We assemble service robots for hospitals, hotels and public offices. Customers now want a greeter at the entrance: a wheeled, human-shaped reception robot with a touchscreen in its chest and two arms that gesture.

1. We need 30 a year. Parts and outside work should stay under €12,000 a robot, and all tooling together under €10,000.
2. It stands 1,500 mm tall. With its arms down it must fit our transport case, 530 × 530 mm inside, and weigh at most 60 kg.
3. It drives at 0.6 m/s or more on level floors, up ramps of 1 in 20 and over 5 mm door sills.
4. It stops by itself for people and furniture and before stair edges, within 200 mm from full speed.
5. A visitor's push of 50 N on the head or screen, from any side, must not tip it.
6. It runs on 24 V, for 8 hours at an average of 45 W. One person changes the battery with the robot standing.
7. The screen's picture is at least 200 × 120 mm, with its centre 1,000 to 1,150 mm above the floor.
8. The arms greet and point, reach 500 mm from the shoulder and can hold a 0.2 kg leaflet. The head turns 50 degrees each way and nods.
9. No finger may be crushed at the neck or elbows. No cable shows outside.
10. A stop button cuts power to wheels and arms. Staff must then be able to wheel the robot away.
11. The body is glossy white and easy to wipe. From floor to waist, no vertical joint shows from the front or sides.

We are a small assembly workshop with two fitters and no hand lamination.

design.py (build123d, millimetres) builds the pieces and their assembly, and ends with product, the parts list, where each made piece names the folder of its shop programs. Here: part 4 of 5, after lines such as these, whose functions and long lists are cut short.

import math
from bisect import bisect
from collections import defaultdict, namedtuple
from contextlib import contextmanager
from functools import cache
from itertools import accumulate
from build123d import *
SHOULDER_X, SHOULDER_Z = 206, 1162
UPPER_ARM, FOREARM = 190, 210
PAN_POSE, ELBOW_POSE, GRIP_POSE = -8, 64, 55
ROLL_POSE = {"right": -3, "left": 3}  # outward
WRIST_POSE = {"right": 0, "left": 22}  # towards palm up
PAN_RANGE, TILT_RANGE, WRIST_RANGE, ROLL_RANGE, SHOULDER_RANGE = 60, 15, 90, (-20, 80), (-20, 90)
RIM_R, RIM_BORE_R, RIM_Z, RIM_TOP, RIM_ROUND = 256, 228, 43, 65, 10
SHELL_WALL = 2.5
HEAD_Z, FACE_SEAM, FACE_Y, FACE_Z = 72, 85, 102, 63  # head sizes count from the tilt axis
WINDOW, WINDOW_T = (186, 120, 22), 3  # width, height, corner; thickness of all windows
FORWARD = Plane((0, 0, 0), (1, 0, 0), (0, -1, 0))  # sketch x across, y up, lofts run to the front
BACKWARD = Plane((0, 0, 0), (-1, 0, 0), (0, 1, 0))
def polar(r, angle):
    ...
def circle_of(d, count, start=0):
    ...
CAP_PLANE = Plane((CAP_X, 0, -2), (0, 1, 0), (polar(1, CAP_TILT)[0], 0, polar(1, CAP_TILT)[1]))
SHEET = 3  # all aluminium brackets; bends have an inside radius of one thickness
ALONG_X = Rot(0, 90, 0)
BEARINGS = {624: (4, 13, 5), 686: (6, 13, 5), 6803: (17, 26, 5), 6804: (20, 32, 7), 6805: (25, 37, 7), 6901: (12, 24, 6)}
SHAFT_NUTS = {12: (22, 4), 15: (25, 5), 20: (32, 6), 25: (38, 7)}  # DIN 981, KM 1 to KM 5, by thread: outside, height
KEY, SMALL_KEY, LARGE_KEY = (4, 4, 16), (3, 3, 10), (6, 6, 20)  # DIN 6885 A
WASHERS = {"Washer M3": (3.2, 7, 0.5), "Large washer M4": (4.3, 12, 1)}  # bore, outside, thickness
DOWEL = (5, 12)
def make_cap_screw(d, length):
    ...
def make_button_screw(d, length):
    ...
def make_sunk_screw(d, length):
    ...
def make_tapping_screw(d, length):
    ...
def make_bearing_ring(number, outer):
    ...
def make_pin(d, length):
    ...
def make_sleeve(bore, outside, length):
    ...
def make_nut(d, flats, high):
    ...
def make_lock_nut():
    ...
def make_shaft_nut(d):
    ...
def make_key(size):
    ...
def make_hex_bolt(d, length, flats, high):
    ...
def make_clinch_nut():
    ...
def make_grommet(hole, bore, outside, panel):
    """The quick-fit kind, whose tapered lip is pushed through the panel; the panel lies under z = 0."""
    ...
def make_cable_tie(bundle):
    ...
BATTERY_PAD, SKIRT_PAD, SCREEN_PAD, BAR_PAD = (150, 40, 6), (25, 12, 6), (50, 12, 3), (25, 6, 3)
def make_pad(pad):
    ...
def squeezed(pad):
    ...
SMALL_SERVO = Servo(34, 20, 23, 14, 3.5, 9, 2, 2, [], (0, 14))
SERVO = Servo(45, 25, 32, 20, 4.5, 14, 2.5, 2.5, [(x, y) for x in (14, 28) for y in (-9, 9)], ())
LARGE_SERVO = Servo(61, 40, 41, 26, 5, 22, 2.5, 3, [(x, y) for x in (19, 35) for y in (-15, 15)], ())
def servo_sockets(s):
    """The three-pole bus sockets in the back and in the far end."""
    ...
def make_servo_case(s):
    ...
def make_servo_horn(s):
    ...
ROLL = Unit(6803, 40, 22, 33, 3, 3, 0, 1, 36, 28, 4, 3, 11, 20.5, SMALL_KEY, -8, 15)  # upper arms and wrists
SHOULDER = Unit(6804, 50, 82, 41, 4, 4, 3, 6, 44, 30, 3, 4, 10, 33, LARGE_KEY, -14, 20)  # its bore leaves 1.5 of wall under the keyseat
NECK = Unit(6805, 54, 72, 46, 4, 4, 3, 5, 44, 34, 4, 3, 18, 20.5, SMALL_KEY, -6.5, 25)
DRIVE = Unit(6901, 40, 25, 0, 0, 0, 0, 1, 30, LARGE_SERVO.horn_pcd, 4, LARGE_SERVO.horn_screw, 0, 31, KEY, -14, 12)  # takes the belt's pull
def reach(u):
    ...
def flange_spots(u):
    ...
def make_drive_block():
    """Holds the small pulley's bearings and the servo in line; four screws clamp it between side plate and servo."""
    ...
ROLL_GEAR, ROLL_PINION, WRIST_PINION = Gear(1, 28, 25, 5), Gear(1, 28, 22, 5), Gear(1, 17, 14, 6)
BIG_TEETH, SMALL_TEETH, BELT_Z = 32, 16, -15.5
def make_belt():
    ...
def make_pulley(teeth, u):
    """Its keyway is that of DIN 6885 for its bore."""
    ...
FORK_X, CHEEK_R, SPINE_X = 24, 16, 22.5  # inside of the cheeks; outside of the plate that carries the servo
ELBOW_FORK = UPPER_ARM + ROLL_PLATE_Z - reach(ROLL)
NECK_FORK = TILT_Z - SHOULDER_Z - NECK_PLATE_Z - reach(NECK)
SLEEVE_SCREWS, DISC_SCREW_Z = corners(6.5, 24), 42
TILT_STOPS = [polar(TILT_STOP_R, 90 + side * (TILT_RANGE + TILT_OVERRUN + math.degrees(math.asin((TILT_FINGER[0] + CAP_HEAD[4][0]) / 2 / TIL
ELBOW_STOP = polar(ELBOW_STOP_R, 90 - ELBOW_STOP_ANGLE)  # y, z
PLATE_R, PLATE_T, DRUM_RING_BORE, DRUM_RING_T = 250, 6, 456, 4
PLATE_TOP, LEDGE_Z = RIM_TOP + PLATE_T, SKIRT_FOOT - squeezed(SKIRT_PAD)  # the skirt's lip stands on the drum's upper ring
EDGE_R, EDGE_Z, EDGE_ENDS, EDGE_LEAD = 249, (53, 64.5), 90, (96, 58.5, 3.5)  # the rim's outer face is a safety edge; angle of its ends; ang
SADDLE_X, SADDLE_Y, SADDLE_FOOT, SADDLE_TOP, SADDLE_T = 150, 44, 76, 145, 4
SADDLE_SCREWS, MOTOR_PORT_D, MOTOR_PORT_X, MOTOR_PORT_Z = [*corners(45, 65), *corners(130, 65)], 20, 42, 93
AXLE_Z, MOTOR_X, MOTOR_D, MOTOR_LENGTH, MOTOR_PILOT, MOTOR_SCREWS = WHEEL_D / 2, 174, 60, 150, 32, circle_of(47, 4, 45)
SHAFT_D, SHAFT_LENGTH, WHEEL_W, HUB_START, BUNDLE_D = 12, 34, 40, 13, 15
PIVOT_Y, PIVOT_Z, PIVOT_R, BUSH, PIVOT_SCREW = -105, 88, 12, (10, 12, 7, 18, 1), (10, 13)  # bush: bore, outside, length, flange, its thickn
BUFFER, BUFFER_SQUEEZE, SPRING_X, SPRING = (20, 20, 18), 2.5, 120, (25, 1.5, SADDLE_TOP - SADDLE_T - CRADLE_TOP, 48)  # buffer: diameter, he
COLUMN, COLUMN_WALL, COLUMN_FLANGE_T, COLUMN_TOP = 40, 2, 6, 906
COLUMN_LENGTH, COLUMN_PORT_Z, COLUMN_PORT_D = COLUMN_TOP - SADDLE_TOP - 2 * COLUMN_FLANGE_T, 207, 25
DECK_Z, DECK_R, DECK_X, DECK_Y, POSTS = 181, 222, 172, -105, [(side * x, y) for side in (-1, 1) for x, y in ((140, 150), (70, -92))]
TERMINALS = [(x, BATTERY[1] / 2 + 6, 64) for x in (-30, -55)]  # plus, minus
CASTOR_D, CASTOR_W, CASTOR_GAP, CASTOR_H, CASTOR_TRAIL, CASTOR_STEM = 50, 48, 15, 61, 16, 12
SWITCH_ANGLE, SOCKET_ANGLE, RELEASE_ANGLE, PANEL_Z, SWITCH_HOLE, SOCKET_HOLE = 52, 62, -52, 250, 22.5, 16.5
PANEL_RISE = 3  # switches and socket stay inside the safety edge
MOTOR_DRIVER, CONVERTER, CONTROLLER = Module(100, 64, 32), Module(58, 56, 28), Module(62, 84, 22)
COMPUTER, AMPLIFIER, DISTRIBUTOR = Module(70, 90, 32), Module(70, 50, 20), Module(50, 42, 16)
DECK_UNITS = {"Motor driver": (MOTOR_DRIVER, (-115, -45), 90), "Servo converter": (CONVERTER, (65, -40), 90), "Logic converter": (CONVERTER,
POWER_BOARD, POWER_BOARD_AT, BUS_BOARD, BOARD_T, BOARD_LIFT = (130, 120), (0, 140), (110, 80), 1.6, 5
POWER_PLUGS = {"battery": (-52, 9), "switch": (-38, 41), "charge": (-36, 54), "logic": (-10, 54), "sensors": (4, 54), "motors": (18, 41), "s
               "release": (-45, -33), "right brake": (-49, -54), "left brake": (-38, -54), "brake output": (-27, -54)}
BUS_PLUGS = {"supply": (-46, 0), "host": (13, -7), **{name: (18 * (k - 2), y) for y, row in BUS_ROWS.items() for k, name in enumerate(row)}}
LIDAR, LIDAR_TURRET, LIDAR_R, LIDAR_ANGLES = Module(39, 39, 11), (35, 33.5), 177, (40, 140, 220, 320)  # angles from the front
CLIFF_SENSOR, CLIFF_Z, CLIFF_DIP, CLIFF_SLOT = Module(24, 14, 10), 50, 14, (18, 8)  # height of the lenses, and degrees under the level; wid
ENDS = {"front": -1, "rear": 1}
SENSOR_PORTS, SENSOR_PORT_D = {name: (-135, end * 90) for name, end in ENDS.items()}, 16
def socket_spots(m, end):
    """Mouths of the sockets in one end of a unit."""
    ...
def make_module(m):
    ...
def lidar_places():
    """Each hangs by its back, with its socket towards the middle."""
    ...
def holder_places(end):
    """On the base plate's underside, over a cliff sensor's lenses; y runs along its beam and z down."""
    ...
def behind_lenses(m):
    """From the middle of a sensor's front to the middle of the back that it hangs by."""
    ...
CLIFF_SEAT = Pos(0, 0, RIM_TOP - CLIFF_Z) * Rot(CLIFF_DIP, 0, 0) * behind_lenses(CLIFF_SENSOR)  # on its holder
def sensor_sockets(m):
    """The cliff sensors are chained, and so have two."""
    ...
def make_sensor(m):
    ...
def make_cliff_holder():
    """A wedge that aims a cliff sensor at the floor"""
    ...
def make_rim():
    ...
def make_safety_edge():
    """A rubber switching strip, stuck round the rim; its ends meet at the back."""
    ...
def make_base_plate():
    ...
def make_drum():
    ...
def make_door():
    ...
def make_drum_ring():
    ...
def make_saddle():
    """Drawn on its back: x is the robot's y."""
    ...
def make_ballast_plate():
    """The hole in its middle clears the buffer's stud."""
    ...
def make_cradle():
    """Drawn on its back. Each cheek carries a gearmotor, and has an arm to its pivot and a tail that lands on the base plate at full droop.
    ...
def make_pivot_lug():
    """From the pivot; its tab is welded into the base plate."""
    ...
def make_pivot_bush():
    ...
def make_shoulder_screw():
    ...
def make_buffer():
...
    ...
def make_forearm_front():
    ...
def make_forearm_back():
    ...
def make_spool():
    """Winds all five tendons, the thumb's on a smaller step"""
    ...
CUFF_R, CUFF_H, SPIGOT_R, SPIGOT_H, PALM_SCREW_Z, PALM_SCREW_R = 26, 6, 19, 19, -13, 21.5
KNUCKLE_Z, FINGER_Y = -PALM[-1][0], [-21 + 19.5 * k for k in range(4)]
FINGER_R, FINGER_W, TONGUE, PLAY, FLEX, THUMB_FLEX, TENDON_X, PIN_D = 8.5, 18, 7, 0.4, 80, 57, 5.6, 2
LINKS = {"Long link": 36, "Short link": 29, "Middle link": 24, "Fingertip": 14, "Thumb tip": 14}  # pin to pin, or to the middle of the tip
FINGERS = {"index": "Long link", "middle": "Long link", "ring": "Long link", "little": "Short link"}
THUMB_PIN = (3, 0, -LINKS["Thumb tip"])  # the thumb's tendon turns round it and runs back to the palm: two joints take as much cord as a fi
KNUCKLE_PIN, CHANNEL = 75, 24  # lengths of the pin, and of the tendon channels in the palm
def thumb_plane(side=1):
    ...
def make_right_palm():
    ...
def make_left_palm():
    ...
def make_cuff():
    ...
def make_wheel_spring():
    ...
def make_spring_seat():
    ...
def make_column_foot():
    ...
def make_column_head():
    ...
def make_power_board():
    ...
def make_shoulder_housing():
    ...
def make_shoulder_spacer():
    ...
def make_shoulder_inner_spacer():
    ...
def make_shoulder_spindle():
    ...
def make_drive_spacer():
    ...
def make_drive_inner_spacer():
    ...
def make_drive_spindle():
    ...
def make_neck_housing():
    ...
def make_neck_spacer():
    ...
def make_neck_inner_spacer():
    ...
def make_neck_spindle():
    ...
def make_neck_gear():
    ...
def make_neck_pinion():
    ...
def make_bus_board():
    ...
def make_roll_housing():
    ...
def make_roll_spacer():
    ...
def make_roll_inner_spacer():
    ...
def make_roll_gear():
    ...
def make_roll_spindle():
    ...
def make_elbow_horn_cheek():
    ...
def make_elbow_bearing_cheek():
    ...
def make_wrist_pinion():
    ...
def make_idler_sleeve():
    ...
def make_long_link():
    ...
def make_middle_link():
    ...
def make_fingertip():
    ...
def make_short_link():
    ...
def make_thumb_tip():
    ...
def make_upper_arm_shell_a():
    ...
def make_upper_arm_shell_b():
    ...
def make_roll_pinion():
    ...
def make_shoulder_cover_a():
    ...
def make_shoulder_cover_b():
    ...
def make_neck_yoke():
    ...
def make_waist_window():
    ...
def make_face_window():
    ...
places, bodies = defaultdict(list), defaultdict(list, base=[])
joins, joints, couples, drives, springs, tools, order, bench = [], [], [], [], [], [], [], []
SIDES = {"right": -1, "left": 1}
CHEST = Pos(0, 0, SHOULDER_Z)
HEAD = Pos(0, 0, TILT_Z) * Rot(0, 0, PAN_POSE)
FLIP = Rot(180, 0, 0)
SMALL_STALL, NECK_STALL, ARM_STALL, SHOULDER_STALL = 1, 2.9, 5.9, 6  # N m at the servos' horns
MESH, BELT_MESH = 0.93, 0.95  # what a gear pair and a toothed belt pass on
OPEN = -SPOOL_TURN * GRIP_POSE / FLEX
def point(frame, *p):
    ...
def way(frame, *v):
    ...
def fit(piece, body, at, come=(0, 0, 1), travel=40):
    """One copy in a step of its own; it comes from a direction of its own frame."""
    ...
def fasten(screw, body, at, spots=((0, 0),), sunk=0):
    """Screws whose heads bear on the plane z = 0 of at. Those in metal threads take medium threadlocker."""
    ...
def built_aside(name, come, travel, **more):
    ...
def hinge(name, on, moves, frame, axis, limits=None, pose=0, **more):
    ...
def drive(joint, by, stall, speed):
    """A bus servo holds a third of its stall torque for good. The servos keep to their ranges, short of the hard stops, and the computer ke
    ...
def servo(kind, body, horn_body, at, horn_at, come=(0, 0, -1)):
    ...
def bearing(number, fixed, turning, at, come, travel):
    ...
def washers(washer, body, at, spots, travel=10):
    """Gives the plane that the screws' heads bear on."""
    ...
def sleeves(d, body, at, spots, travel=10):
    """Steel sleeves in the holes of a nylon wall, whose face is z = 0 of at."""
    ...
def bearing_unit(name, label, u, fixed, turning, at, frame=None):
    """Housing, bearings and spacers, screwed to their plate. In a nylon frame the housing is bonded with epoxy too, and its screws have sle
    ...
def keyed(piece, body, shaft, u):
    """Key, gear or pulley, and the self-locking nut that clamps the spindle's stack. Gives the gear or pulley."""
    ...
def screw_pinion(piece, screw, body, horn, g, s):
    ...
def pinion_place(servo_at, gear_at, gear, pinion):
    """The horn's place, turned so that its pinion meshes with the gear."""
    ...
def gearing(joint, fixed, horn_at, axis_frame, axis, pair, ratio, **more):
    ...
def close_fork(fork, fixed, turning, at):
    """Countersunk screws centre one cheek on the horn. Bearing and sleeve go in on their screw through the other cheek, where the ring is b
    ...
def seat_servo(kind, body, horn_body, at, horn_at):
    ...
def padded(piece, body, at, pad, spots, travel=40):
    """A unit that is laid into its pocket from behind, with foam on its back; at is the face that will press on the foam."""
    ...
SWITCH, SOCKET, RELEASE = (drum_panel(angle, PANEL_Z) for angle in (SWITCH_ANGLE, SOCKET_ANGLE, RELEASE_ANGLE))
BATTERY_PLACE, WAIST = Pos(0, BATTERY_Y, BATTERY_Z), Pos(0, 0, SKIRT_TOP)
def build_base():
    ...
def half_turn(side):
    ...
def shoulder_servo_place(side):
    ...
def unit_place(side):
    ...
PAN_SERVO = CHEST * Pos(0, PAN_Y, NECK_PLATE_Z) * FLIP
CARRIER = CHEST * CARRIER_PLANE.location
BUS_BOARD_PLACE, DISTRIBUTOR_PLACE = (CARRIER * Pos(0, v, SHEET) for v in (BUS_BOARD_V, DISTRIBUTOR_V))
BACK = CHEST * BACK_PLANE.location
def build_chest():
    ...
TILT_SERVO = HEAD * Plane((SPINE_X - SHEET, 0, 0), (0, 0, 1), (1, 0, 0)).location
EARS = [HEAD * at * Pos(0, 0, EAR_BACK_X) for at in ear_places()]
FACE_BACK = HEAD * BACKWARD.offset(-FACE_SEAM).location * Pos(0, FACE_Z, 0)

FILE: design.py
def build_head():
    yoke = fit("Neck yoke", "neck", HEAD * Pos(0, 0, -NECK_FORK))
    fasten("Screw M3x8", "neck", HEAD * Pos(0, 0, SHEET - NECK_FORK), flange_spots(NECK))
    with built_aside("tilt drive", (0, 0, 1), 50):
        bracket = HEAD * Plane((SPINE_X, 0, 0), (0, -1, 0), (-1, 0, 0)).location
        fit("Head bracket", "head", bracket)
        pair = seat_servo("Arm", "head", "neck", TILT_SERVO, TILT_SERVO)
        fasten("Screw M4x6", "head", bracket * Rot(0, 180, 0), TILT_STOPS)
    close_fork(yoke, "neck", "head", HEAD)
    hinge("head tilt", "neck", "head", HEAD, (1, 0, 0), (-TILT_RANGE, TILT_RANGE))
    drive("head tilt", pair, ARM_STALL, 45)
    with built_aside("head front", way(HEAD, 0, -1, 0), 110):
        fit("Head front", "head", HEAD * Rot(-FRONT_LEAN, 0, 0))
        with built_aside("face", way(HEAD, 0, -1, 0), 20):
            plate = fit("Face plate", "head", HEAD)
            joins.append([fit("Face window", "head", HEAD * FORWARD.offset(FACE_Y - WINDOW_T).location * Pos(0, FACE_Z, 0)), plate, "glue"])
            padded("Face display", "head", FACE_BACK, "Screen pad", DISPLAY_PADS)
            for piece, v in (("Camera", CAMERA_V), ("Microphone", MICROPHONE_V)):
                padded(piece, "head", FACE_BACK * Pos(0, v, 0), "Bar pad", [(0, 0)])
        fasten("Tapping screw 2.9x9.5", "head", FACE_BACK * Pos(0, -FACE_Z, SHELL_WALL), FACE_SCREWS)
    fasten("Tapping screw 2.9x13", "head", HEAD * BACKWARD.offset(SHEET - HEAD_MOUNT_Y).location, [(-x, z) for x, z in HEAD_MOUNTS])
    for k, at in enumerate(EARS, 1):
        with built_aside(f"ear {k}", way(HEAD, 0, 1, 0), 50):
            fit("Ear light ring", "head", at)
            fit("Ear disc", "head", at)
            fit("Ear board", "head", at * Pos(0, 0, -BOARD_T), (0, 0, -1))
            fasten("Tapping screw 2.9x9.5", "head", at * Pos(0, 0, -BOARD_T) * FLIP, EAR_SCREWS)
    fit("Head back", "head", HEAD * Rot(-BACK_LEAN, 0, 0), (0, *polar(1, BACK_LEAN)), 120)
    fasten("Tapping screw 2.9x13", "head", HEAD * BACKWARD.offset(SCREW_SEAT).location, HEAD_SCREWS)


def arm_frames(name):
    """Shoulder, upper arm, forearm and hand."""
    side = SIDES[name]
    upper = CHEST * Pos(side * SHOULDER_X, 0, -UPPER_ARM) * Rot(0, 0, side * ROLL_POSE[name])
    fore = upper * Rot(-ELBOW_POSE, 0, 0)
    return CHEST * half_turn(side) * Pos(SHOULDER_X, 0, 0), upper, fore, fore * Pos(0, 0, -FOREARM) * Rot(0, 0, side * WRIST_POSE[name])


def digits(name):
    """For each finger and the thumb: its knuckle's frame, how far each joint bends, and its links with their places."""
    side, hand, out = SIDES[name], arm_frames(name)[3], {}
    roots = {finger: (hand * Pos(0, y, KNUCKLE_Z) * half_turn(-side), FLEX, [first, "Middle link", "Fingertip"]) for (finger, first), y in zip(FINGERS.items(), FINGER_Y)}
    for finger, (root, flex, links) in {**roots, "thumb": (hand * thumb_plane(-side).location, THUMB_FLEX, ["Short link", "Thumb tip"])}.items():
        at, chain = root, []
        for link in links:
            at = at * Rot(0, -flex * GRIP_POSE / FLEX, 0)
            chain.append((link, at))
            at = at * Pos(0, 0, -LINKS[link])
        out[finger] = root, flex, chain
    return out


def pin(piece, body, at, length, into):
    joins.append([fit(piece, body, at * Pos(0, length / 2, 0) * Rot(90, 0, 0), travel=length + 4), into, "press"])


def build_hand(name):
    body, hand = f"{name} hand", arm_frames(name)[3]
    with built_aside(body, way(hand, 0, 0, -1), 25):
        palm = fit(f"{name.capitalize()} palm", body, hand)
        for finger, (root, flex, chain) in digits(name).items():
            on, parent = body, None
            with built_aside(f"{name} {finger} finger", way(chain[0][1], 0, 0, -1), 25):
                for k, (link, at) in enumerate(chain, 1):
                    part = f"{name} {finger} {k}"
                    this = fit(link, part, at, (0, 0, -1), 25)
                    if parent:
                        pin("Finger pin", on, at, 16, parent)
                    if link == "Thumb tip":
                        pin("Finger pin", part, at * Pos(*THUMB_PIN), 16, this)
                    hinge(part, on, part, at, (0, -1, 0), (0, flex), flex * GRIP_POSE / FLEX)
                    # One tendon bends all of a finger's joints, which share its stroke as the grasp lets them; here they share it evenly
                    couples.append({"follows": part, "drive": f"{name} grip", "ratio": round(flex / SPOOL_TURN, 5), "cable": True})
                    on, parent = part, this
            if finger == "thumb":
                pin("Finger pin", body, root * half_turn(-SIDES[name]), 16, palm)
            elif finger == "little":
                pin("Knuckle pin", body, hand * Pos(0, (FINGER_Y[0] + FINGER_Y[-1]) / 2, KNUCKLE_Z), KNUCKLE_PIN, palm)
    for turn in (90, 90 + 90 * SIDES[name]):
        fasten("Tapping screw 2.9x9.5", body, hand * Rot(0, 0, turn) * Pos(PALM_SCREW_R, 0, PALM_SCREW_Z) * ALONG_X)
    tools.append({"on": palm, "at": point(hand, -20 * SIDES[name], 8, KNUCKLE_Z), "payload_kg": 0.2})  # a leaflet or a card


ELBOW_SERVO = Plane((SPINE_X - SHEET, 0, 0), (0, 0, -1), (1, 0, 0)).location


def build_forearm(name):
    side, (_, upper, fore, hand), s = SIDES[name], arm_frames(name), SMALL_SERVO
    body, wrist, grip, palm = (f"{name} {part}" for part in ("forearm", "wrist", "grip", "hand"))
    at, shaft, spine = fore * WRIST_PLANE.location, hand * Pos(0, 0, reach(ROLL)) * Rot(0, 180, 0), fore * Pos(SPINE_X, 0, 0) * ALONG_X
    fit("Forearm spine", body, fore * SPINE_PLANE.location)
    bearing_unit("Roll", wrist, ROLL, body, palm, at)
    fit("Roll spindle", palm, shaft, travel=55)
    gear = keyed("Roll gear", palm, shaft, ROLL)
    horn = pinion_place(fore * WRIST_SERVO_PLANE.location, shaft, ROLL_GEAR, WRIST_PINION)
    with built_aside(f"{wrist} servo", way(fore, 0, 0, 1), 20):
        pair = servo("Small", body, f"{wrist} pinion", fore * WRIST_SERVO_PLANE.location, horn)
        pinion = screw_pinion("Wrist pinion", "M2x16", f"{wrist} pinion", horn, WRIST_PINION, s)
    screws = [(-p.Z, p.Y) for p in small_servo_screws()]
    fasten("Screw M2x8", body, spine, screws[:2])
    hinge(wrist, body, palm, hand, (0, 0, side), (-WRIST_RANGE, WRIST_RANGE), WRIST_POSE[name])
    gearing(wrist, body, horn, hand, (0, 0, side), [pinion, gear], -ROLL_GEAR.teeth / WRIST_PINION.teeth)
    drive(wrist, pair, SMALL_STALL * ROLL_GEAR.teeth / WRIST_PINION.teeth * MESH, 90)

    at = fore * GRIP_SERVO_PLANE.location
    with built_aside(f"{grip} servo", way(fore, -1, 0, 0), 30):
        pair = servo("Small", body, f"{name} spool", at, at)
        fit("Spool", f"{name} spool", at * Pos(0, 0, s.horn_h))
        fasten("Screw M2x14", f"{name} spool", at * Pos(0, 0, s.horn_h + SPOOL_H), circle_of(s.horn_pcd, 2, 45))
    fasten("Screw M2x8", body, spine, screws[2:])
    hinge(grip, body, f"{name} spool", at, (0, 0, -1), (0, SPOOL_TURN), SPOOL_TURN * GRIP_POSE / FLEX)
    drive(grip, pair, SMALL_STALL, SPOOL_TURN)

    pair = seat_servo("Arm", body, f"{name} upper arm", fore * ELBOW_SERVO, upper * ELBOW_SERVO)
    drive(f"{name} elbow", pair, ARM_STALL, 60)
    fit("Forearm back", body, fore, (0, 1, 0), 70)
    fasten("Tapping screw 2.9x9.5", body, fore * Pos(SPINE_X - SHEET, 0, 0) * Rot(0, -90, 0), [(z, y) for y, z in LUGS])
    fit("Cuff", palm, hand, (0, 0, -1))
    fasten("Screw M3x10", palm, hand * Pos(0, 0, -5) * FLIP, flange_spots(ROLL))
    build_hand(name)  # its tendons are tied to the spool while the forearm is still open
    fit("Forearm front", body, fore, (0, -1, 0), 60)
    fasten("Tapping screw 2.9x13", body, fore * BACKWARD.offset(CALF_SPLIT + SCREW_SEAT).location, [(-x, z) for x, z in CALF_SCREWS])

def build_arm(name):
    side, (shoulder, upper, fore, _) = SIDES[name], arm_frames(name)
    top, arm, roll = f"{name} shoulder", f"{name} upper arm", f"{name} roll"
    shaft = upper * Plane((0, 0, ELBOW_FORK + reach(ROLL)), (0, -side, 0), (0, 0, -1)).location
    frame = fit("Shoulder frame", top, shoulder, (1, 0, 0))
    sunk = -FLANGE_X - FRAME_WALL
    wall = sleeves(4, top, shoulder * Plane.YZ.offset(-sunk).location, FRAME_SCREWS, -FLANGE_X)
    fasten("Button screw M4x12", top, washers("Large washer M4", top, wall, FRAME_SCREWS, sunk), FRAME_SCREWS, sunk)
    bearing_unit("Roll", roll, ROLL, top, arm, shoulder * ROLL_PLANE.location, frame)
    wide = BEARINGS[686][2]
    joins.append([bearing(686, top, f"{roll} pinion", shoulder * Pos(0, ROLL_Y, JOURNAL_Z - wide), (0, 0, 1), 20)[0], frame, "glue"])
    with built_aside(f"{name} arm", (0, 0, -1), 55):
        fit("Roll spindle", arm, shaft)
        _, fork = (fit(piece, arm, upper * Pos(0, 0, ELBOW_FORK) * FLIP) for piece in ("Elbow horn cheek", "Elbow bearing cheek"))
        fasten("Screw M3x8", arm, upper * Pos(0, 0, ELBOW_FORK - SHEET) * FLIP, flange_spots(ROLL))
        with built_aside(f"{name} forearm", way(fore, 0, 0, -1), 60):
            build_forearm(name)
        close_fork(fork, arm, f"{name} forearm", upper)
        fasten("Button screw M4x8", arm, washers("Large washer M4", arm, upper * Pos(FORK_X + SHEET, *ELBOW_STOP) * ALONG_X, [(0, 0)]))
        for k in (-1, 1):
            at = upper * Plane((k * DISC_START, 0, 0), (0, k, 0), (k, 0, 0)).location
            fit("Elbow disc", arm, at)
            fasten("Button screw M3x6", arm, at * Pos(0, DISC_SCREW_Z, FORK_X + SHEET + 2.5 - DISC_START))
        with built_aside(f"{name} sleeve", (0, 0, 1), UPPER_ARM):
            sleeve = fit("Upper arm sleeve", arm, upper)
            joins.extend([fit(piece, arm, upper, travel=60), sleeve, "glue"] for piece in ("Upper arm shell A", "Upper arm shell B"))
        fasten("Button screw M3x8", arm, upper * Pos(0, 0, ELBOW_FORK + SLEEVE_NECK), SLEEVE_SCREWS)
    gear = keyed("Roll gear", arm, shaft, ROLL)
    at = shoulder * ROLL_SERVO_PLANE.location
    horn = pinion_place(at, shaft, ROLL_GEAR, ROLL_PINION)
    plate = shoulder * Pos(0, 0, ROLL_SERVO_PLANE.origin.Z)
    with built_aside(f"{roll} servo", (0, 0, 1), 40):
        fit("Roll servo plate", top, plate * Pos(0, 0, -SHEET))
        pair = seat_servo("Arm", top, f"{roll} pinion", at, horn)
        pinion = screw_pinion("Roll pinion", "M2.5x16", f"{roll} pinion", horn, ROLL_PINION, SERVO)
    fasten("Tapping screw 2.9x9.5", top, plate, SHELF_SCREWS)
    covers = [fit(piece, top, shoulder, (0, k, 0), 60) for piece, k in (("Shoulder cover A", 1), ("Shoulder cover B", -1))]
    fasten("Tapping screw 2.9x9.5", top, shoulder * Plane.YZ.offset(POST_X + 3).location, [(k * COVER_SCREW[0], COVER_SCREW[1]) for k in (-1, 1)])
    cap = fit("Shoulder cap", top, shoulder * CAP_PLANE.location, travel=12)
    joins.extend([cap, cover, "snap"] for cover in covers)
    hinge(roll, top, arm, upper, (0, 0, side), ROLL_RANGE, ROLL_POSE[name])
    gearing(roll, top, horn, upper, (0, 0, side), [pinion, gear], -1)
    drive(roll, pair, ARM_STALL * MESH, 60)
    hinge(f"{name} elbow", arm, f"{name} forearm", upper, (-1, 0, 0), (0, ELBOW_BEND), ELBOW_POSE, after={f"{name} grip": OPEN})  # a hanging hand clears the skirt when it is open


def build():
    build_base()
    build_chest()
    for name in SIDES:
        build_arm(name)
    build_head()


def copies(name, piece):
    return [at * piece for at in places[name]]


# ---- Cables and cords

Port = namedtuple("Port", "body at out")
BEND = 5  # radius of bends, in diameters
SERVO_LEAD, SENSOR_LEAD, TENDON, RETURN_CORD = 2, 2.5, 0.6, 1.5  # a servo's lead is flat, with three cores


def port(body, frame, spot, out):
    return Port(body, Vector(point(frame, *spot)), Vector(way(frame, *out)))


def via(body, frame, *spots):
    return [(body, Vector(point(frame, *spot))) for spot in spots]


def stub(p, d):
    return p.at + p.out * BEND * d


def cable(d, start, corners_between, end, finish="black rubber"):
    """It leaves each port straight, is rounded at every corner, and passes a port among them as that points."""
    path = [start[:2], (start.body, stub(start, d)), *corners_between, (end.body, stub(end, d)), end[:2]]
    runs = [b[1] - a[1] for a, b in zip(path, path[1:])]
    cuts = [0, *(max(d / 2, BEND * d * math.tan(math.radians(come.get_angle(go) / 2))) for come, go in zip(runs, runs[1:])), 0]
    room = [min(1, run.length / (a + b)) for run, a, b in zip(runs, cuts, cuts[1:])]
    through = [start]
    for k, (body, corner, *set_way) in enumerate(path[1:-1], 1):
        come, go, cut = runs[k - 1].normalized(), runs[k].normalized(), cuts[k] * min(room[k - 1 : k + 1])
        through += [path[k]] if set_way else [(body, corner - come * cut, come), (body, corner + go * cut, go)]
    last = (end.body, end.at, -end.out)
    apart = [b for a, b in zip(through, through[1:]) if min((b[1] - a[1]).length, (b[1] - end.at).length) > d]
    return cord(d, finish, [start, *apart, last])


def fixed(*spots):
    return via("base", Location(), *spots)


def above(p, d, z):
    return fixed((stub(p, d).X, stub(p, d).Y, z))


def hop(d, start, end, z):
    """Up from one port on the deck, across at the height z, and down to the other."""
    return cable(d, start, above(start, d, z) + above(end, d, z), end)


def cord(d, finish, through):
    return {"d": d, "finish": finish, "through": [[body, [round(v, 2) for v in at], [round(v, 4) for v in on]] for body, at, on in through]}


def unit_port(at, m, end, k):
    return port("base", at, socket_spots(m, end)[k], (end, 0, 0))


def deck_port(name, end, k):
    return unit_port(Pos(0, 0, DECK_Z + SHEET) * deck_place(name), DECK_UNITS[name][0], end, k)


def computer_port(end, k):
    return unit_port(unit_place(-1), COMPUTER, end, k)


def distributor_port(end, k):
    return unit_port(DISTRIBUTOR_PLACE, DISTRIBUTOR, end, k)


def power_port(name):
    return port("base", Pos(*POWER_BOARD_AT, DECK_Z + SHEET + BOARD_LIFT), (*POWER_PLUGS[name], BOARD_T), (0, 0, 1))


def bus_port(name):
    return port("base", BUS_BOARD_PLACE, (*BUS_PLUGS[name], BOARD_LIFT + BOARD_T), (0, 0, 1))


def servo_port(body, at, s, far_end=False):
    return port(body, at, tuple(servo_sockets(s)[far_end]), (1, 0, 0) if far_end else (0, 0, -1))


def base_cables():
    plug, out = power_port("battery"), []
    for spot, pole, finish in zip(TERMINALS, (3.6, -3.6), ("red plastic", "black rubber")):
        start, end = port("base", BATTERY_PLACE, spot, (0, 1, 0)), plug._replace(at=plug.at + (0, pole, 0))
        out.append(cable(5, start, above(start, 5, 262) + above(end, 5, 262), end, finish))
    out += [cable(7, port("base", SWITCH, (0, 0, -40), (0, 0, -1)), above(power_port("switch"), 7, PANEL_Z), power_port("switch")),
            cable(4, port("base", SOCKET, (0, 0, -22), (0, 0, -1)), fixed((150, 95, 238), (70, 194, 226)) + above(power_port("charge"), 4, 226), power_port("charge")),
            hop(5, power_port("motors"), deck_port("Motor driver", 1, 0), 256),
            hop(5, power_port("servos"), deck_port("Servo converter", -1, 2), 256),
            hop(3, power_port("logic"), deck_port("Logic converter", -1, 1), 244),
            hop(3, power_port("sensors"), deck_port("Sensor converter", -1, 3), 232),
            hop(3, deck_port("Sensor converter", 1, 2), deck_port("Chassis controller", 1, 1), 236),
            hop(3, power_port("controller"), deck_port("Chassis controller", 1, 0), 228),
            cable(3, deck_port("Chassis controller", -1, 4), [], deck_port("Motor driver", 1, 3)),
            hop(3, deck_port("Motor driver", 1, 1), power_port("brake output"), 234),
            cable(3, port("base", RELEASE, (0, 0, -40), (0, 0, -1)), above(power_port("release"), 3, PANEL_Z), power_port("release"))]
    for (name, side), k in zip(SIDES.items(), (2, 1)):
        on_cap = lambda x: port("cradle", Pos(side * x, 0, AXLE_Z) * Rot(-30, 0, 0), (0, 8 - MOTOR_D / 2, 0), (0, -1, 0))
        end, z, x = deck_port("Motor driver", -1, k), MOTOR_PORT_Z - side * 4, MOTOR_PORT_X + 2
        y = stub(end, 6).Y
        out.append(cable(6, on_cap(x), fixed((side * x, y, z), (end.at.X, y, z)), end))
        brake, x, high = power_port(f"{name} brake"), MOTOR_PORT_X - 3.5, 268 + 3 * side
        out.append(cable(3, on_cap(x), fixed((side * x, -SADDLE_Y + 5, MOTOR_PORT_Z), (side * x, -70, MOTOR_PORT_Z), (side * 12, -70, 130), (side * 12, -70, high), (-40, -20, high)) + above(brake, 3, high), brake))
    return out


def sensor_cables():
    """Along the underside of the base plate, up through its grommets, round the deck's edge to the chassis controller. Each end's cliff sensors are a chain."""
    d, low, under_deck, out = SENSOR_LEAD, RIM_TOP - 17, DECK_Z - 20, []
    sockets = lambda at, m: sorted((port("base", at, spot, (0, -1, 0)) for spot in sensor_sockets(m)), key=lambda p: p.at.X)
    edge = port("base", Rot(0, 0, EDGE_LEAD[0]), (EDGE_R, 0, EDGE_LEAD[1]), (-1, 0, 0))
    for name, end in ENDS.items():
        under = lambda *spots, z=low: fixed(*((x, end * y, z) for x, y in spots))
        right, left = sorted((sockets(at, LIDAR)[0] for at in lidar_places() if at.position.Y * end > 0), key=lambda p: p.at.X)
        first, middle, last = (sockets(at * CLIFF_SEAT, CLIFF_SENSOR) for at in holder_places(end))
        out += [cable(d, first[1], under((-152, 76), (-120, 62), (55, 75), (70.5, 110), z=low + 4), middle[0]), cable(d, middle[1], under((78, 150), (78, 92), (150, 70), z=low + 4), last[0])]
        leads = [(first[0], under((-163, 68), (-135, 66))), (right, under((-88, 85))), (left, under((70, 92), (-100, 80)))]
        if end > 0:
            inside_rim = fixed(*((*polar(RIM_BORE_R - 14, angle), EDGE_LEAD[1]) for angle in (EDGE_LEAD[0], 116, 136)))  # over the castor and round the lidar
            leads.append((edge, inside_rim + under((-148, 135), (-141, 112))))
        for k, ((start, way_round), lane) in enumerate(zip(leads, circle_of(5, len(leads), 180))):
            (x, y, _), socket, high = Vector(SENSOR_PORTS[name]) + lane, deck_port("Chassis controller", end, 1 + (end > 0) + k), 226 + 3 * k
            beside = -DECK_X - 12 + lane[0]
            out.append(cable(d, start, way_round + fixed((x, y, low), (x, y, under_deck), (beside, y, under_deck), (beside, y, high)) + above(socket, d, high), socket))
    return out


def depth_cables():
    """Up through the waist's front vent, and between the side plates to the computer."""
    out, (_, vent) = [], WAIST_VENTS[-1]
    for lenses, side, k in zip(depth_places(), (-1, 1), (0, 3)):
        start, end = port("base", WAIST * lenses * behind_lenses(DEPTH_CAMERA), sensor_sockets(DEPTH_CAMERA)[0], (0, -1, 0)), computer_port(1, k)
        x, z, high = side * 3, start.at.Z, COLUMN_TOP + 26 + 2 * side
        out.append(cable(3, start, fixed((x, -42, z), (x, vent, z), (x, vent, high), (-26, -20, high), (-26, 62, high), (end.at.X, 62, end.at.Z)), end))
    return out


def column_cables():
    def lane(x, y, z, top):
        """In at the column's port and out at its head."""
        return fixed((x, y, COLUMN_PORT_Z + z), (x, y, top))

    stop, supply, link = port("base", BACK * Pos(*STOP_AT) * FLIP, (0, 0, -47), (0, 0, -1)), distributor_port(-1, 0), computer_port(1, 1)
    controller, z = deck_port("Chassis controller", -1, 0), COLUMN_PORT_Z
    servos, logic = deck_port("Servo converter", 1, 1), deck_port("Logic converter", 1, 3)
    return [cable(6, servos, fixed((servos.at.X, 75, z - 4.5), (0, 75, z - 4.5)) + lane(0, -4.5, -4.5, 950) + fixed((8, -40, 1040)), bus_port("supply"), "red plastic"),
            cable(4, logic, fixed((logic.at.X, 55, z + 2), (5, 55, z + 2)) + lane(5, 2, 2, 945) + fixed((stub(supply, 4).X, -70, 955)), supply),
            cable(3, controller, above(controller, 3, 240) + fixed((-5, 45, 240), (-5, 45, z + 1)) + lane(-5, 1, 1, link.at.Z) + fixed((-5, 50, link.at.Z)), link),
            cable(3, power_port("stop"), above(power_port("stop"), 3, 246) + fixed((0, 40, 246), (0, 40, z + 5)) + lane(0, 5, 5, 980) + fixed((0, 43, 1100)), stop, "yellow plastic")]


def behind(p, d, depth):
    """From a port of the distributor towards the back."""
    return [("base", stub(p, d) + CARRIER_PLANE.z_dir * depth)]


def chest_cables():
    amplifier = lambda end, k: unit_port(unit_place(1), AMPLIFIER, end, k)
    video, touch, screen_supply = (port("base", CARRIER, (SCREEN_PORT[0] + u, SCREEN_PORT[1] + v, -squeezed(SCREEN_PAD)), (0, 0, 1)) for u, v in circle_of(20, 3, 90))
    fan, to_screen = distributor_port(-1, 1), distributor_port(1, 2)
    out = [cable(3, distributor_port(1, 0), [], computer_port(-1, 0)), cable(3, to_screen, behind(to_screen, 3, 30), screen_supply), cable(3, distributor_port(-1, 2), [], amplifier(-1, 1)),
           cable(5, computer_port(-1, 1), [], video), cable(3, computer_port(-1, 2), [], touch), cable(3, computer_port(-1, 3), [], bus_port("host")), cable(3, computer_port(1, 2), [], amplifier(1, 2)),
           *(cable(1.3, fan._replace(at=fan.at + CARRIER_PLANE.y_dir * z), behind(fan, 1.3, 30), port("base", BACK, (FAN / 2 - 1, FAN_Z + z, SHEET + 10), (0, 0, 1)), finish) for z, finish in ((1, "red plastic"), (-1, "black rubber"))),
           cable(SERVO_LEAD, bus_port("pan"), via("base", CHEST, (44, -48, 46)), servo_port("base", PAN_SERVO, SERVO, True))]
    for k, side in enumerate((1, -1)):
        out.append(cable(2, amplifier(1, k), via("base", CHEST, (side * 30, 60, -140)), port("base", BACK, (side * SPEAKER_AT[0], SPEAKER_AT[1], SHEET + 26), (0, 0, 1))))
    return out


def head_cables():
    def neck(x, y, out):
        """Up the neck spindle and out under the tilt servo."""
        return via("base", CHEST, (x, y, -12)) + via("neck", HEAD, (x, y, -NECK_FORK - 12), (x, y, -21), (1.5 * x, out, -21))

    head, face = lambda *spots: via("head", HEAD, *spots), lambda x, z: port("head", HEAD, (x, -FACE_SEAM - squeezed(SCREEN_PAD), z), (0, 1, 0))
    ear = lambda k, plug: port("head", EARS[k], (*EAR_PLUGS[plug], -BOARD_T), (0, 0, -1))
    rise, (x, z), supply = lambda x, y: via("base", CHEST, (x, y, -112)), WALL_PORTS["display"], distributor_port(1, 1)
    return [cable(3, computer_port(-1, 4), rise(-14, -48) + neck(2, -5, -34) + head((36, -52, 22)), face(x, z - 6)),
            cable(2, supply, behind(supply, 2, 40) + rise(-18, -48) + neck(-2, -5, -34) + head((40, -50, 30)), face(x, z + 6), "red plastic"),
            cable(2, computer_port(-1, 5), rise(-22, -48) + neck(4, -1, -26) + head((30, -44, 26), (30, -68, 100)), face(*BAR_PORTS[0])),
            cable(2, computer_port(1, 4), rise(-14, 45) + neck(-4, -1, -26) + head((-12, -36, 22), (-20, -62, 22)), face(*BAR_PORTS[1])),
            cable(2, computer_port(1, 5), rise(-18, 45) + neck(3, 4, 28) + head((50, 34, 50)), ear(0, 0)),
            cable(2, ear(0, 1), head((0, 30, HEAD_Z + 20)), ear(1, 0)),
            cable(SERVO_LEAD, bus_port("tilt"), neck(-3, 4, 28) + head((-22.5, 26, 25.5)), servo_port("head", TILT_SERVO, SERVO))]


def arm_cables(name):
    side, (shoulder, upper, fore, _) = SIDES[name], arm_frames(name)
    top, arm, forearm = f"{name} shoulder", f"{name} upper arm", f"{name} forearm"
    grip, wrist = fore * GRIP_SERVO_PLANE.location, fore * WRIST_SERVO_PLANE.location
    motor = servo_port("base", shoulder_servo_place(side), LARGE_SERVO, True)

    def spindle(y, z):
        return via("base", CHEST, (side * 26, -40, z - 14), (side * 26, y, z)) + via(top, shoulder, (FLANGE_X - 10, side * y, z))

    def elbow(lane):
        """Through both spindles, and past the elbow's servo with slack."""
        x = 1.3 * lane - 15.8
        return [*spindle(1.3 * lane, -2), *via(top, shoulder, (0, 1.3 * side * lane, -2)), *via(arm, upper, (0, 1.3 * lane, ELBOW_FORK + 10), (0, 1.3 * lane, ELBOW_FORK - 14)), port(arm, upper, (x + 2, 4, 76), (0, 0, -1)),
                port(forearm, fore * Rot(CABLE_SLOT, 0, 0), (x, 0, 24), (0, 0.2, -1)), port(forearm, fore, (2.5 * lane - 17.5, -9, 2), (0.1 * lane - 0.1, 0.25, -1))]

    return [cable(SERVO_LEAD, bus_port(f"{name} shoulder"), via("base", CHEST, (side * 100, -70, -110)) + fixed((motor.at.X, -30, stub(motor, SERVO_LEAD).Z)), motor),
            cable(SERVO_LEAD, bus_port(f"{name} roll"), spindle(0, 2) + via(top, shoulder, (-20, 0, 2), (-22, 4, 29)), servo_port(top, shoulder * ROLL_SERVO_PLANE.location, SERVO)),
            cable(SERVO_LEAD, bus_port(f"{name} arm"), elbow(-1), servo_port(forearm, fore * ELBOW_SERVO, SERVO)),
            cable(SERVO_LEAD, bus_port(f"{name} hand"), elbow(1) + via(forearm, fore, (-15, 0, -48)), servo_port(forearm, grip, SMALL_SERVO, True)),
            cable(SERVO_LEAD, servo_port(forearm, grip, SMALL_SERVO), via(forearm, fore, (SERVO_X, 34, WRIST_SERVO_PLANE.origin.Z + SMALL_SERVO.height + 10)), servo_port(forearm, wrist, SMALL_SERVO))]


def finger_cords(name):
    """A braided tendon shuts each finger, and a stretched elastic cord on its back opens it."""
    side, (_, _, fore, hand), palm, out = SIDES[name], arm_frames(name), f"{name} hand", []
    on = lambda body, frame, *spot: (body, point(frame, *spot), way(frame, 0, 0, -1))
    for k, (finger, (root, _, chain)) in enumerate(digits(name).items()):
        lane = -2.6, (k + 1) % 5 * 1.2 - 2.4
        aside = [port(palm, hand, (-5 * side, -18, -27), (-0.4 * side, -1, -0.3))] * (finger == "thumb")
        links = [(f"{name} {finger} {n}", at, LINKS[link], link.endswith("tip")) for n, (link, at) in enumerate(chain, 1)]
        tendon = [on(f"{name} spool", fore, SERVO_X - (THUMB_SPOOL_R if finger == "thumb" else SPOOL_R), (k + 1) % 5 * 1.4 - 9.3, GRIP_SERVO_PLANE.origin.Z), on(f"{name} forearm", fore, *lane, -132), on(f"{name} forearm", fore, *lane, -WRIST_PLATE + ROLL.tail),
                  on(palm, hand, *lane, -6), *aside]
        fall = lambda y: [on(palm, root, TENDON_X, y, z) for z in (CHANNEL - 2, 7)] + [on(body, at, TENDON_X, y, z) for body, at, length, tip in links for z in (-7, 7 * (not tip) - length)]
        back = [on(palm, root, -TENDON_X, 0, CHANNEL), on(palm, root, -TENDON_X, 0, 1)]
        for body, at, length, tip in links:
            back += [on(body, at, -TENDON_X, 0, -1), on(body, at, -TENDON_X, 0, (not tip) - length)]
        falls = [tendon + fall(0.35), fall(-0.35)] if finger == "thumb" else [tendon + fall(0)]
        out += [*(cord(TENDON, "dark grey plastic", run) for run in falls), cord(RETURN_CORD, "black rubber", back)]
    return out


def harness():
    return [*base_cables(), *sensor_cables(), *depth_cables(), *column_cables(), *chest_cables(), *head_cables(), *(c for name in SIDES for c in arm_cables(name) + finger_cords(name))]


WHITE, BLACK = "#f4f4f6 paint", "#151517 plastic"
PITCH = {2: 0.4, 2.5: 0.45, 3: 0.5, 4: 0.7, 5: 0.8, 6: 1, 8: 1.25, 12: 1, 15: 1, 16: 1, 20: 1, 22: 1, 25: 1.5}


def made(folder, material, finish):
    return {"folder": folder, "material": material, "finish": finish}


def bought(name, material, finish, grams, tapped=(), male=(), **more):
    threads = [{"male": is_male, "d": d, "pitch": PITCH[d], "from": list(a), "to": list(b)} for is_male, kind in ((False, tapped), (True, male)) for d, a, b in kind]
    return {"bought": name, "material": material, "finish": finish, "grams": grams, **({"threads": threads} if threads else {}), **more}


def shaft_nut(d, grams):
    return bought(f"self-locking shaft nut M{d} x {PITCH[d]}, sizes of DIN 981", "steel", "zinc steel", grams, [(d, (0, 0, 0), (0, 0, SHAFT_NUTS[d][1]))])


if __name__ == "__main__":
    build()
    assembly = Compound(children=[
        *copies("Base plate", make_base_plate()),  # Base plate
        *copies("Castor boss", make_castor_boss()),  # Castor boss
        *copies("Battery tray", make_battery_tray()),  # Battery tray
        *copies("Battery pad", make_pad(BATTERY_PAD)),  # Battery pad
        *copies("Battery", make_battery()),  # Battery
        *copies("Battery strap", make_battery_strap()),  # Battery strap
        *copies("Screw M4x6", make_cap_screw(4, 6)),  # Screw M4x6
        *copies("Screw M5x10", make_cap_screw(5, 10)),  # Screw M5x10
        *copies("Castor stem", make_castor_stem()),  # Castor stem
        *copies("Castor hood", make_castor_hood()),  # Castor hood
        *copies("Castor wheel", make_castor_wheel()),  # Castor wheel
        *copies("Pivot lug", make_pivot_lug()),  # Pivot lug
        *copies("Cradle", make_cradle()),  # Cradle
        *copies("Spring seat", make_spring_seat()),  # Spring seat
        *copies("Pivot bush", make_pivot_bush()),  # Pivot bush
        *copies("Wheel spring", make_wheel_spring()),  # Wheel spring
        *copies("Buffer", make_buffer()),  # Buffer
        *copies("Shoulder screw", make_shoulder_screw()),  # Shoulder screw
        *copies("Lidar", make_sensor(LIDAR)),  # Lidar
        *copies("Cliff sensor", make_sensor(CLIFF_SENSOR)),  # Cliff sensor
        *copies("Cliff holder", make_cliff_holder()),  # Cliff holder
        *copies("Plate grommet", make_grommet(SENSOR_PORT_D, 11, 21, PLATE_T)),  # Plate grommet
        *copies("Saddle", make_saddle()),  # Saddle
        *copies("Column foot", make_column_foot()),  # Column foot
        *copies("Column", make_column()),  # Column
        *copies("Column head", make_column_head()),  # Column head
        *copies("Screw M8x20", make_cap_screw(8, 20)),  # Screw M8x20
        *copies("Lock nut M8", make_lock_nut()),  # Lock nut M8
        *copies("Ballast plate", make_ballast_plate()),  # Ballast plate
        *copies("Button screw M4x40", make_button_screw(4, 40)),  # Button screw M4x40
        *copies("Saddle grommet", make_grommet(MOTOR_PORT_D, 15, 25, SADDLE_T)),  # Saddle grommet
        *copies("Column grommet", make_grommet(COLUMN_PORT_D, 19, 31, COLUMN_WALL)),  # Column grommet
        *copies("Gearmotor", make_gearmotor()),  # Gearmotor
        *copies("Gearmotor shaft", make_gearmotor_shaft()),  # Gearmotor shaft
        *copies("Screw M5x12", make_cap_screw(5, 12)),  # Screw M5x12
        *copies("Hexagon bolt M5x12", make_hex_bolt(5, 12, 8, 3.5)),  # Hexagon bolt M5x12
        *copies("Key 4x4x16", make_key(KEY)),  # Key 4x4x16
        *copies("Drive wheel", make_drive_wheel()),  # Drive wheel
        *copies("Large washer M5", make_sleeve(5.3, 15, 1.2)),  # Large washer M5
        *copies("Hexagon bolt M5x10", make_hex_bolt(5, 10, 8, 3.5)),  # Hexagon bolt M5x10
        *copies("Deck post", make_post()),  # Deck post
        *copies("Deck", make_deck()),  # Deck
        *copies("Motor driver", make_module(MOTOR_DRIVER)),  # Motor driver
        *copies("Screw M3x6", make_cap_screw(3, 6)),  # Screw M3x6
        *copies("Servo converter", make_module(CONVERTER)),  # Servo converter
        *copies("Logic converter", make_module(CONVERTER)),  # Logic converter
        *copies("Sensor converter", make_module(CONVERTER)),  # Sensor converter
        *copies("Chassis controller", make_module(CONTROLLER)),  # Chassis controller
        *copies("Board spacer", make_sleeve(3.2, 6, BOARD_LIFT)),  # Board spacer
        *copies("Power board", make_power_board()),  # Power board
        *copies("Screw M3x10", make_cap_screw(3, 10)),  # Screw M3x10
        *copies("Drum", make_drum()),  # Drum
        *copies("Drum ring", make_drum_ring()),  # Drum ring
        *copies("Clinch nut M4", make_clinch_nut()),  # Clinch nut M4
        *copies("Main switch", make_panel_unit(22, 26, PANEL_RISE, 40)),  # Main switch
        *copies("Release switch", make_panel_unit(22, 26, PANEL_RISE, 40)),  # Release switch
        *copies("Panel nut M22", make_nut(22, 26, 4)),  # Panel nut M22
        *copies("Charge socket", make_panel_unit(16, 20, PANEL_RISE, 22)),  # Charge socket
        *copies("Panel nut M16", make_nut(16, 19, 3)),  # Panel nut M16
        *copies("Skirt pad", make_pad(SKIRT_PAD)),  # Skirt pad
        *copies("Rim", make_rim()),  # Rim
        *copies("Screw M4x30", make_cap_screw(4, 30)),  # Screw M4x30
        *copies("Safety edge", make_safety_edge()),  # Safety edge
        *copies("Skirt", make_skirt()),  # Skirt
        *copies("Waist", make_waist()),  # Waist
        *copies("Waist window", make_waist_window()),  # Waist window
        *copies("Depth camera", make_sensor(DEPTH_CAMERA)),  # Depth camera
        *copies("Chest floor", make_chest_floor()),  # Chest floor
        *copies("Screw M6x10", make_cap_screw(6, 10)),  # Screw M6x10
        *copies("Tapping screw 2.9x9.5", make_tapping_screw(2.9, 9.5)),  # Tapping screw 2.9x9.5
        *copies("Floor grommet", make_grommet(COLUMN_PORT_D, 19, 31, SHEET)),  # Floor grommet
        *copies("Cable tie", make_cable_tie(BUNDLE_D + 2)),  # Cable tie
        *copies("Door", make_door()),  # Door
        *copies("Button screw M4x6", make_button_screw(4, 6)),  # Button screw M4x6
        *copies("Side plate", make_side_plate()),  # Side plate
        *copies("Shoulder housing", make_shoulder_housing()),  # Shoulder housing
        *copies("Bearing 6804 outer ring", make_bearing_ring(6804, True)),  # Bearing 6804 outer ring

        *copies("Bearing 6804 inner ring", make_bearing_ring(6804, False)),  # Bearing 6804 inner ring
        *copies("Shoulder spacer", make_shoulder_spacer()),  # Shoulder spacer
        *copies("Shoulder inner spacer", make_shoulder_inner_spacer()),  # Shoulder inner spacer
        *copies("Button screw M4x10", make_button_screw(4, 10)),  # Button screw M4x10
        *copies("Shoulder ring", make_shoulder_ring()),  # Shoulder ring
        *copies("Button screw M3x10", make_button_screw(3, 10)),  # Button screw M3x10
        *copies("Shoulder spindle", make_shoulder_spindle()),  # Shoulder spindle
        *copies("Dowel", make_pin(*DOWEL)),  # Dowel
        *copies("Key 6x6x20", make_key(LARGE_KEY)),  # Key 6x6x20
        *copies("Large pulley", make_pulley(BIG_TEETH, SHOULDER)),  # Large pulley
        *copies("Shaft nut M20", make_shaft_nut(20)),  # Shaft nut M20
        *copies("Drive block", make_drive_block()),  # Drive block
        *copies("Bearing 6901 outer ring", make_bearing_ring(6901, True)),  # Bearing 6901 outer ring
        *copies("Bearing 6901 inner ring", make_bearing_ring(6901, False)),  # Bearing 6901 inner ring
        *copies("Drive spacer", make_drive_spacer()),  # Drive spacer
        *copies("Drive inner spacer", make_drive_inner_spacer()),  # Drive inner spacer
        *copies("Shoulder servo", make_servo_case(LARGE_SERVO)),  # Shoulder servo
        *copies("Shoulder servo horn", make_servo_horn(LARGE_SERVO)),  # Shoulder servo horn
        *copies("Drive spindle", make_drive_spindle()),  # Drive spindle
        *copies("Washer M3", make_sleeve(*WASHERS["Washer M3"])),  # Washer M3
        *copies("Screw M3x45", make_cap_screw(3, 45)),  # Screw M3x45
        *copies("Small pulley", make_pulley(SMALL_TEETH, DRIVE)),  # Small pulley
        *copies("Shaft nut M12", make_shaft_nut(12)),  # Shaft nut M12
        *copies("Button screw M3x8", make_button_screw(3, 8)),  # Button screw M3x8
        *copies("Belt", make_belt()),  # Belt
        *copies("Computer", make_module(COMPUTER)),  # Computer
        *copies("Amplifier", make_module(AMPLIFIER)),  # Amplifier
        *copies("Neck bridge", make_neck_bridge()),  # Neck bridge
        *copies("Neck housing", make_neck_housing()),  # Neck housing
        *copies("Bearing 6805 outer ring", make_bearing_ring(6805, True)),  # Bearing 6805 outer ring
        *copies("Bearing 6805 inner ring", make_bearing_ring(6805, False)),  # Bearing 6805 inner ring
        *copies("Neck spacer", make_neck_spacer()),  # Neck spacer
        *copies("Neck inner spacer", make_neck_inner_spacer()),  # Neck inner spacer
        *copies("Neck servo", make_servo_case(SERVO)),  # Neck servo
        *copies("Neck servo horn", make_servo_horn(SERVO)),  # Neck servo horn
        *copies("Countersunk screw M2.5x8", make_sunk_screw(2.5, 8)),  # Countersunk screw M2.5x8
        *copies("Neck collar", make_neck_collar()),  # Neck collar
        *copies("Neck gaiter", make_neck_gaiter()),  # Neck gaiter
        *copies("Neck spindle", make_neck_spindle()),  # Neck spindle
        *copies("Key 3x3x10", make_key(SMALL_KEY)),  # Key 3x3x10
        *copies("Neck gear", make_neck_gear()),  # Neck gear
        *copies("Shaft nut M25", make_shaft_nut(25)),  # Shaft nut M25
        *copies("Screw M3x8", make_cap_screw(3, 8)),  # Screw M3x8
        *copies("Neck pinion", make_neck_pinion()),  # Neck pinion
        *copies("Countersunk screw M2.5x12", make_sunk_screw(2.5, 12)),  # Countersunk screw M2.5x12
        *copies("Chest front", make_chest_front()),  # Chest front
        *copies("Bezel", make_bezel()),  # Bezel
        *copies("Touchscreen", make_slab(*SCREEN, SCREEN_T - squeezed(SCREEN_PAD), 1)),  # Touchscreen
        *copies("Screen pad", make_pad(SCREEN_PAD)),  # Screen pad
        *copies("Screen carrier", make_screen_carrier()),  # Screen carrier
        *copies("Bus board", make_bus_board()),  # Bus board
        *copies("Distributor", make_module(DISTRIBUTOR)),  # Distributor
        *copies("Back carrier", make_back_carrier()),  # Back carrier
        *copies("Speaker", make_speaker()),  # Speaker
        *copies("Fan", make_fan()),  # Fan
        *copies("Screw M3x14", make_cap_screw(3, 14)),  # Screw M3x14
        *copies("Stop button", make_stop_button()),  # Stop button
        *copies("Chest back", make_chest_back()),  # Chest back
        *copies("Button screw M4x8", make_button_screw(4, 8)),  # Button screw M4x8
        *copies("Shoulder frame", make_shoulder_frame()),  # Shoulder frame
        *copies("Screw sleeve M4", make_sleeve(*FRAME_SLEEVES[4])),  # Screw sleeve M4
        *copies("Large washer M4", make_sleeve(*WASHERS["Large washer M4"])),  # Large washer M4
        *copies("Screw sleeve M3", make_sleeve(*FRAME_SLEEVES[3])),  # Screw sleeve M3
        *copies("Button screw M4x12", make_button_screw(4, 12)),  # Button screw M4x12
        *copies("Roll housing", make_roll_housing()),  # Roll housing
        *copies("Bearing 6803 outer ring", make_bearing_ring(6803, True)),  # Bearing 6803 outer ring
        *copies("Bearing 6803 inner ring", make_bearing_ring(6803, False)),  # Bearing 6803 inner ring
        *copies("Roll spacer", make_roll_spacer()),  # Roll spacer
        *copies("Roll inner spacer", make_roll_inner_spacer()),  # Roll inner spacer
        *copies("Bearing 686 outer ring", make_bearing_ring(686, True)),  # Bearing 686 outer ring
        *copies("Bearing 686 inner ring", make_bearing_ring(686, False)),  # Bearing 686 inner ring
        *copies("Roll gear", make_roll_gear()),  # Roll gear
        *copies("Shaft nut M15", make_shaft_nut(15)),  # Shaft nut M15
        *copies("Roll spindle", make_roll_spindle()),  # Roll spindle
        *copies("Elbow horn cheek", make_elbow_horn_cheek()),  # Elbow horn cheek
        *copies("Elbow bearing cheek", make_elbow_bearing_cheek()),  # Elbow bearing cheek
        *copies("Forearm spine", make_forearm_spine()),  # Forearm spine
        *copies("Small servo", make_servo_case(SMALL_SERVO)),  # Small servo
        *copies("Small servo horn", make_servo_horn(SMALL_SERVO)),  # Small servo horn
        *copies("Wrist pinion", make_wrist_pinion()),  # Wrist pinion
        *copies("Countersunk screw M2x16", make_sunk_screw(2, 16)),  # Countersunk screw M2x16
        *copies("Screw M2x8", make_cap_screw(2, 8)),  # Screw M2x8
        *copies("Spool", make_spool()),  # Spool
        *copies("Screw M2x14", make_cap_screw(2, 14)),  # Screw M2x14
        *copies("Arm servo", make_servo_case(SERVO)),  # Arm servo
        *copies("Arm servo horn", make_servo_horn(SERVO)),  # Arm servo horn
        *copies("Forearm back", make_forearm_back()),  # Forearm back
        *copies("Forearm front", make_forearm_front()),  # Forearm front
        *copies("Tapping screw 2.9x13", make_tapping_screw(2.9, 13)),  # Tapping screw 2.9x13
        *copies("Idler sleeve", make_idler_sleeve()),  # Idler sleeve
        *copies("Cuff", make_cuff()),  # Cuff
        *copies("Right palm", make_right_palm()),  # Right palm
        *copies("Long link", make_long_link()),  # Long link
        *copies("Middle link", make_middle_link()),  # Middle link
        *copies("Finger pin", make_pin(PIN_D, 16)),  # Finger pin
        *copies("Fingertip", make_fingertip()),  # Fingertip
        *copies("Short link", make_short_link()),  # Short link
        *copies("Knuckle pin", make_pin(PIN_D, KNUCKLE_PIN)),  # Knuckle pin
        *copies("Thumb tip", make_thumb_tip()),  # Thumb tip
        *copies("Countersunk screw M2.5x6", make_sunk_screw(2.5, 6)),  # Countersunk screw M2.5x6
        *copies("Bearing 624 outer ring", make_bearing_ring(624, True)),  # Bearing 624 outer ring
        *copies("Bearing 624 inner ring", make_bearing_ring(624, False)),  # Bearing 624 inner ring
        *copies("Screw M4x20", make_cap_screw(4, 20)),  # Screw M4x20
        *copies("Elbow disc", make_elbow_disc()),  # Elbow disc
        *copies("Button screw M3x6", make_button_screw(3, 6)),  # Button screw M3x6
        *copies("Upper arm sleeve", make_upper_arm_sleeve()),  # Upper arm sleeve
        *copies("Upper arm shell A", make_upper_arm_shell_a()),  # Upper arm shell A
        *copies("Upper arm shell B", make_upper_arm_shell_b()),  # Upper arm shell B
        *copies("Roll servo plate", make_roll_servo_plate()),  # Roll servo plate
        *copies("Roll pinion", make_roll_pinion()),  # Roll pinion
        *copies("Countersunk screw M2.5x16", make_sunk_screw(2.5, 16)),  # Countersunk screw M2.5x16
        *copies("Shoulder cover A", make_shoulder_cover_a()),  # Shoulder cover A
        *copies("Shoulder cover B", make_shoulder_cover_b()),  # Shoulder cover B
        *copies("Shoulder cap", make_shoulder_cap()),  # Shoulder cap
        *copies("Left palm", make_left_palm()),  # Left palm
        *copies("Neck yoke", make_neck_yoke()),  # Neck yoke
        *copies("Head bracket", make_head_bracket()),  # Head bracket
        *copies("Head front", make_head_front()),  # Head front
        *copies("Face plate", make_face_plate()),  # Face plate
        *copies("Face window", make_face_window()),  # Face window
        *copies("Face display", make_slab(*DISPLAY, DISPLAY_T - squeezed(SCREEN_PAD), 1)),  # Face display
        *copies("Camera", make_slab(*CAMERA[:2], CAMERA[2] - squeezed(BAR_PAD), 1)),  # Camera
        *copies("Bar pad", make_pad(BAR_PAD)),  # Bar pad
        *copies("Microphone", make_slab(*CAMERA[:2], CAMERA[2] - squeezed(BAR_PAD), 1)),  # Microphone
        *copies("Ear light ring", make_ear_light_ring()),  # Ear light ring
        *copies("Ear disc", make_ear_disc()),  # Ear disc
        *copies("Ear board", make_ear_board()),  # Ear board
        *copies("Head back", make_head_back()),  # Head back
    ])

    product = {
        "name": "Reception robot with chest screen",
        "yearly": 30,
        "pieces": {
            "Base plate": made("base_plate", "mild steel S235", "dark grey paint"),
            "Castor boss": made("castor_boss", "mild steel S235", "dark grey paint"),
            "Battery tray": made("battery_tray", "mild steel S235", "dark grey paint"),
            "Battery pad": bought("self-adhesive foam pad 150 x 40 x 6", "foam", "black rubber", 6),
            "Battery": bought("LiFePO4 battery 24 V 18 Ah, 30 A, with protection board and thermistor", "ABS", "#27406b plastic", 4400),
            "Battery strap": made("battery_strap", "mild steel S235", "dark grey paint"),
            "Screw M4x6": {"bought": "ISO4762 M4x6"},
            "Screw M5x10": {"bought": "ISO4762 M5x10"},
            "Castor stem": bought("swivel castor with two 50 mm wheels, M8 x 12 stem, 40 kg", "zinc steel", "zinc steel", 18, male=[(8, (0, 0, 0), (0, 0, CASTOR_STEM))]),
            "Castor hood": bought("swivel castor with two 50 mm wheels, M8 x 12 stem, 40 kg", "PA6", BLACK, 28),
            "Castor wheel": bought("swivel castor with two 50 mm wheels, M8 x 12 stem, 40 kg", "PA6", BLACK, 17),
            "Pivot lug": made("pivot_lug", "mild steel S235", "dark grey paint"),
            "Cradle": made("cradle", "mild steel S235", "dark grey paint"),
            "Spring seat": made("spring_seat", "mild steel S235", "dark grey paint"),
            "Pivot bush": bought("flanged bush, steel-backed PTFE, 10 x 12 x 7", "steel", "steel", 3),
            "Wheel spring": made("wheel_spring", "spring steel", "steel"),
            "Buffer": bought("rubber buffer 20 x 20, M6 stud, 40 Shore A, 40 N/mm", "rubber NR", "black rubber", 16, male=[(6, (0, 0, 0), (0, 0, -BUFFER[2]))]),
            "Shoulder screw": bought("shoulder screw ISO 7379, 10 x 10, M8", "steel", "blackened steel", 20, male=[(8, (0, 0, -PIVOT_SCREW[0]), (0, 0, -sum(PIVOT_SCREW)))]),
            "Lidar": bought("360 degree lidar, 12 m, 5 V 1 W, serial", "PC", BLACK, 47),
            "Cliff sensor": bought("laser time-of-flight cliff sensor, 2 degree beam, 20 to 1200 mm, 100 Hz, 5 V 0.1 W, two bus sockets", "ABS", BLACK, 4),
            "Cliff holder": made("cliff_holder", "PA12", BLACK),
            "Plate grommet": bought("quick-fit grommet for a 16 mm hole in 6 mm plate, bore 11", "rubber EPDM", "black rubber", 1.7),
            "Saddle": made("saddle", "mild steel S235", "dark grey paint"),
            "Column foot": made("column_foot", "mild steel S235", "dark grey paint"),
            "Column": made("column", "mild steel S235", "dark grey paint"),
            "Column head": made("column_head", "mild steel S235", "dark grey paint"),
            "Screw M8x20": {"bought": "ISO4762 M8x20"},
            "Lock nut M8": {"bought": "ISO7040 M8"},
            "Ballast plate": made("ballast_plate", "mild steel S235", "dark grey paint"),
            "Button screw M4x40": {"bought": "ISO7380 M4x40"},
            "Saddle grommet": bought("quick-fit grommet for a 20 mm hole in 4 mm sheet, bore 15", "rubber EPDM", "black rubber", 2),
            "Column grommet": bought("quick-fit grommet for a 25 mm hole in 2 mm sheet, bore 19", "rubber EPDM", "black rubber", 2.6),
            "Gearmotor": bought("brushless motor 24 V 60 W with encoder, 0.2 N m spring brake and 30:1 gearhead, 100 rpm, 4.5 N m", "steel", "dark grey paint", 1950, [(5, (x, y, 0), (x, y, -10)) for x, y in MOTOR_SCREWS]),
            "Gearmotor shaft": bought("brushless motor 24 V 60 W with encoder, 0.2 N m spring brake and 30:1 gearhead, 100 rpm, 4.5 N m", "steel", "steel", 55, [(5, (0, 0, SHAFT_LENGTH - 0.5), (0, 0, SHAFT_LENGTH - 12.5))]),
            "Screw M5x12": {"bought": "ISO4762 M5x12"},
            "Hexagon bolt M5x12": {"bought": "ISO4017 M5x12"},
            "Key 4x4x16": bought("parallel key DIN 6885 A 4 x 4 x 16", "steel", "steel", 1.9),
            "Drive wheel": bought("drive wheel 140 x 40, twin polyurethane tread, keyed bore 12, 100 kg", "aluminium", "black rubber", 680),
            "Large washer M5": bought("large washer ISO 7093 M5", "steel", "zinc steel", 1.5),
            "Hexagon bolt M5x10": {"bought": "ISO4017 M5x10"},
            "Deck post": bought("hexagon standoff M5 x 110, male-female", "steel", "zinc steel", 46, [(5, (0, 0, DECK_Z - PLATE_TOP), (0, 0, DECK_Z - PLATE_TOP - 10))], male=[(5, (0, 0, 0), (0, 0, -7))]),
            "Deck": made("deck", "aluminium 5052-H32", "aluminium"),
            "Motor driver": bought("dual brushless motor driver 24 V, 2 x 8 A, brake output 2 A, CAN", "aluminium", "black paint", 310),
            "Screw M3x6": {"bought": "ISO4762 M3x6"},
            "Servo converter": bought("DC-DC converter 24 to 12 V, 20 A, current-limited", "aluminium", "aluminium", 220),
            "Logic converter": bought("DC-DC converter 24 to 12 V, 8 A", "aluminium", "aluminium", 200),
            "Sensor converter": bought("DC-DC converter 24 to 5 V, 5 A", "aluminium", "aluminium", 180),
            "Chassis controller": bought("chassis controller 5 V with gyro, CAN, USB, seven sensor ports, three analogue inputs and three relay channels", "aluminium", "blue paint", 140),
            "Board spacer": bought("nylon spacer 3.2 x 6 x 5", "PA6", "white plastic", 0.2),
            "Power board": made("power_board", "FR4", "green plastic"),
            "Screw M3x10": {"bought": "ISO4762 M3x10"},
            "Drum": made("drum", "mild steel S235", WHITE),
            "Drum ring": made("drum_ring", "mild steel S235", WHITE),
            "Clinch nut M4": {"bought": "CLINCH M4"},
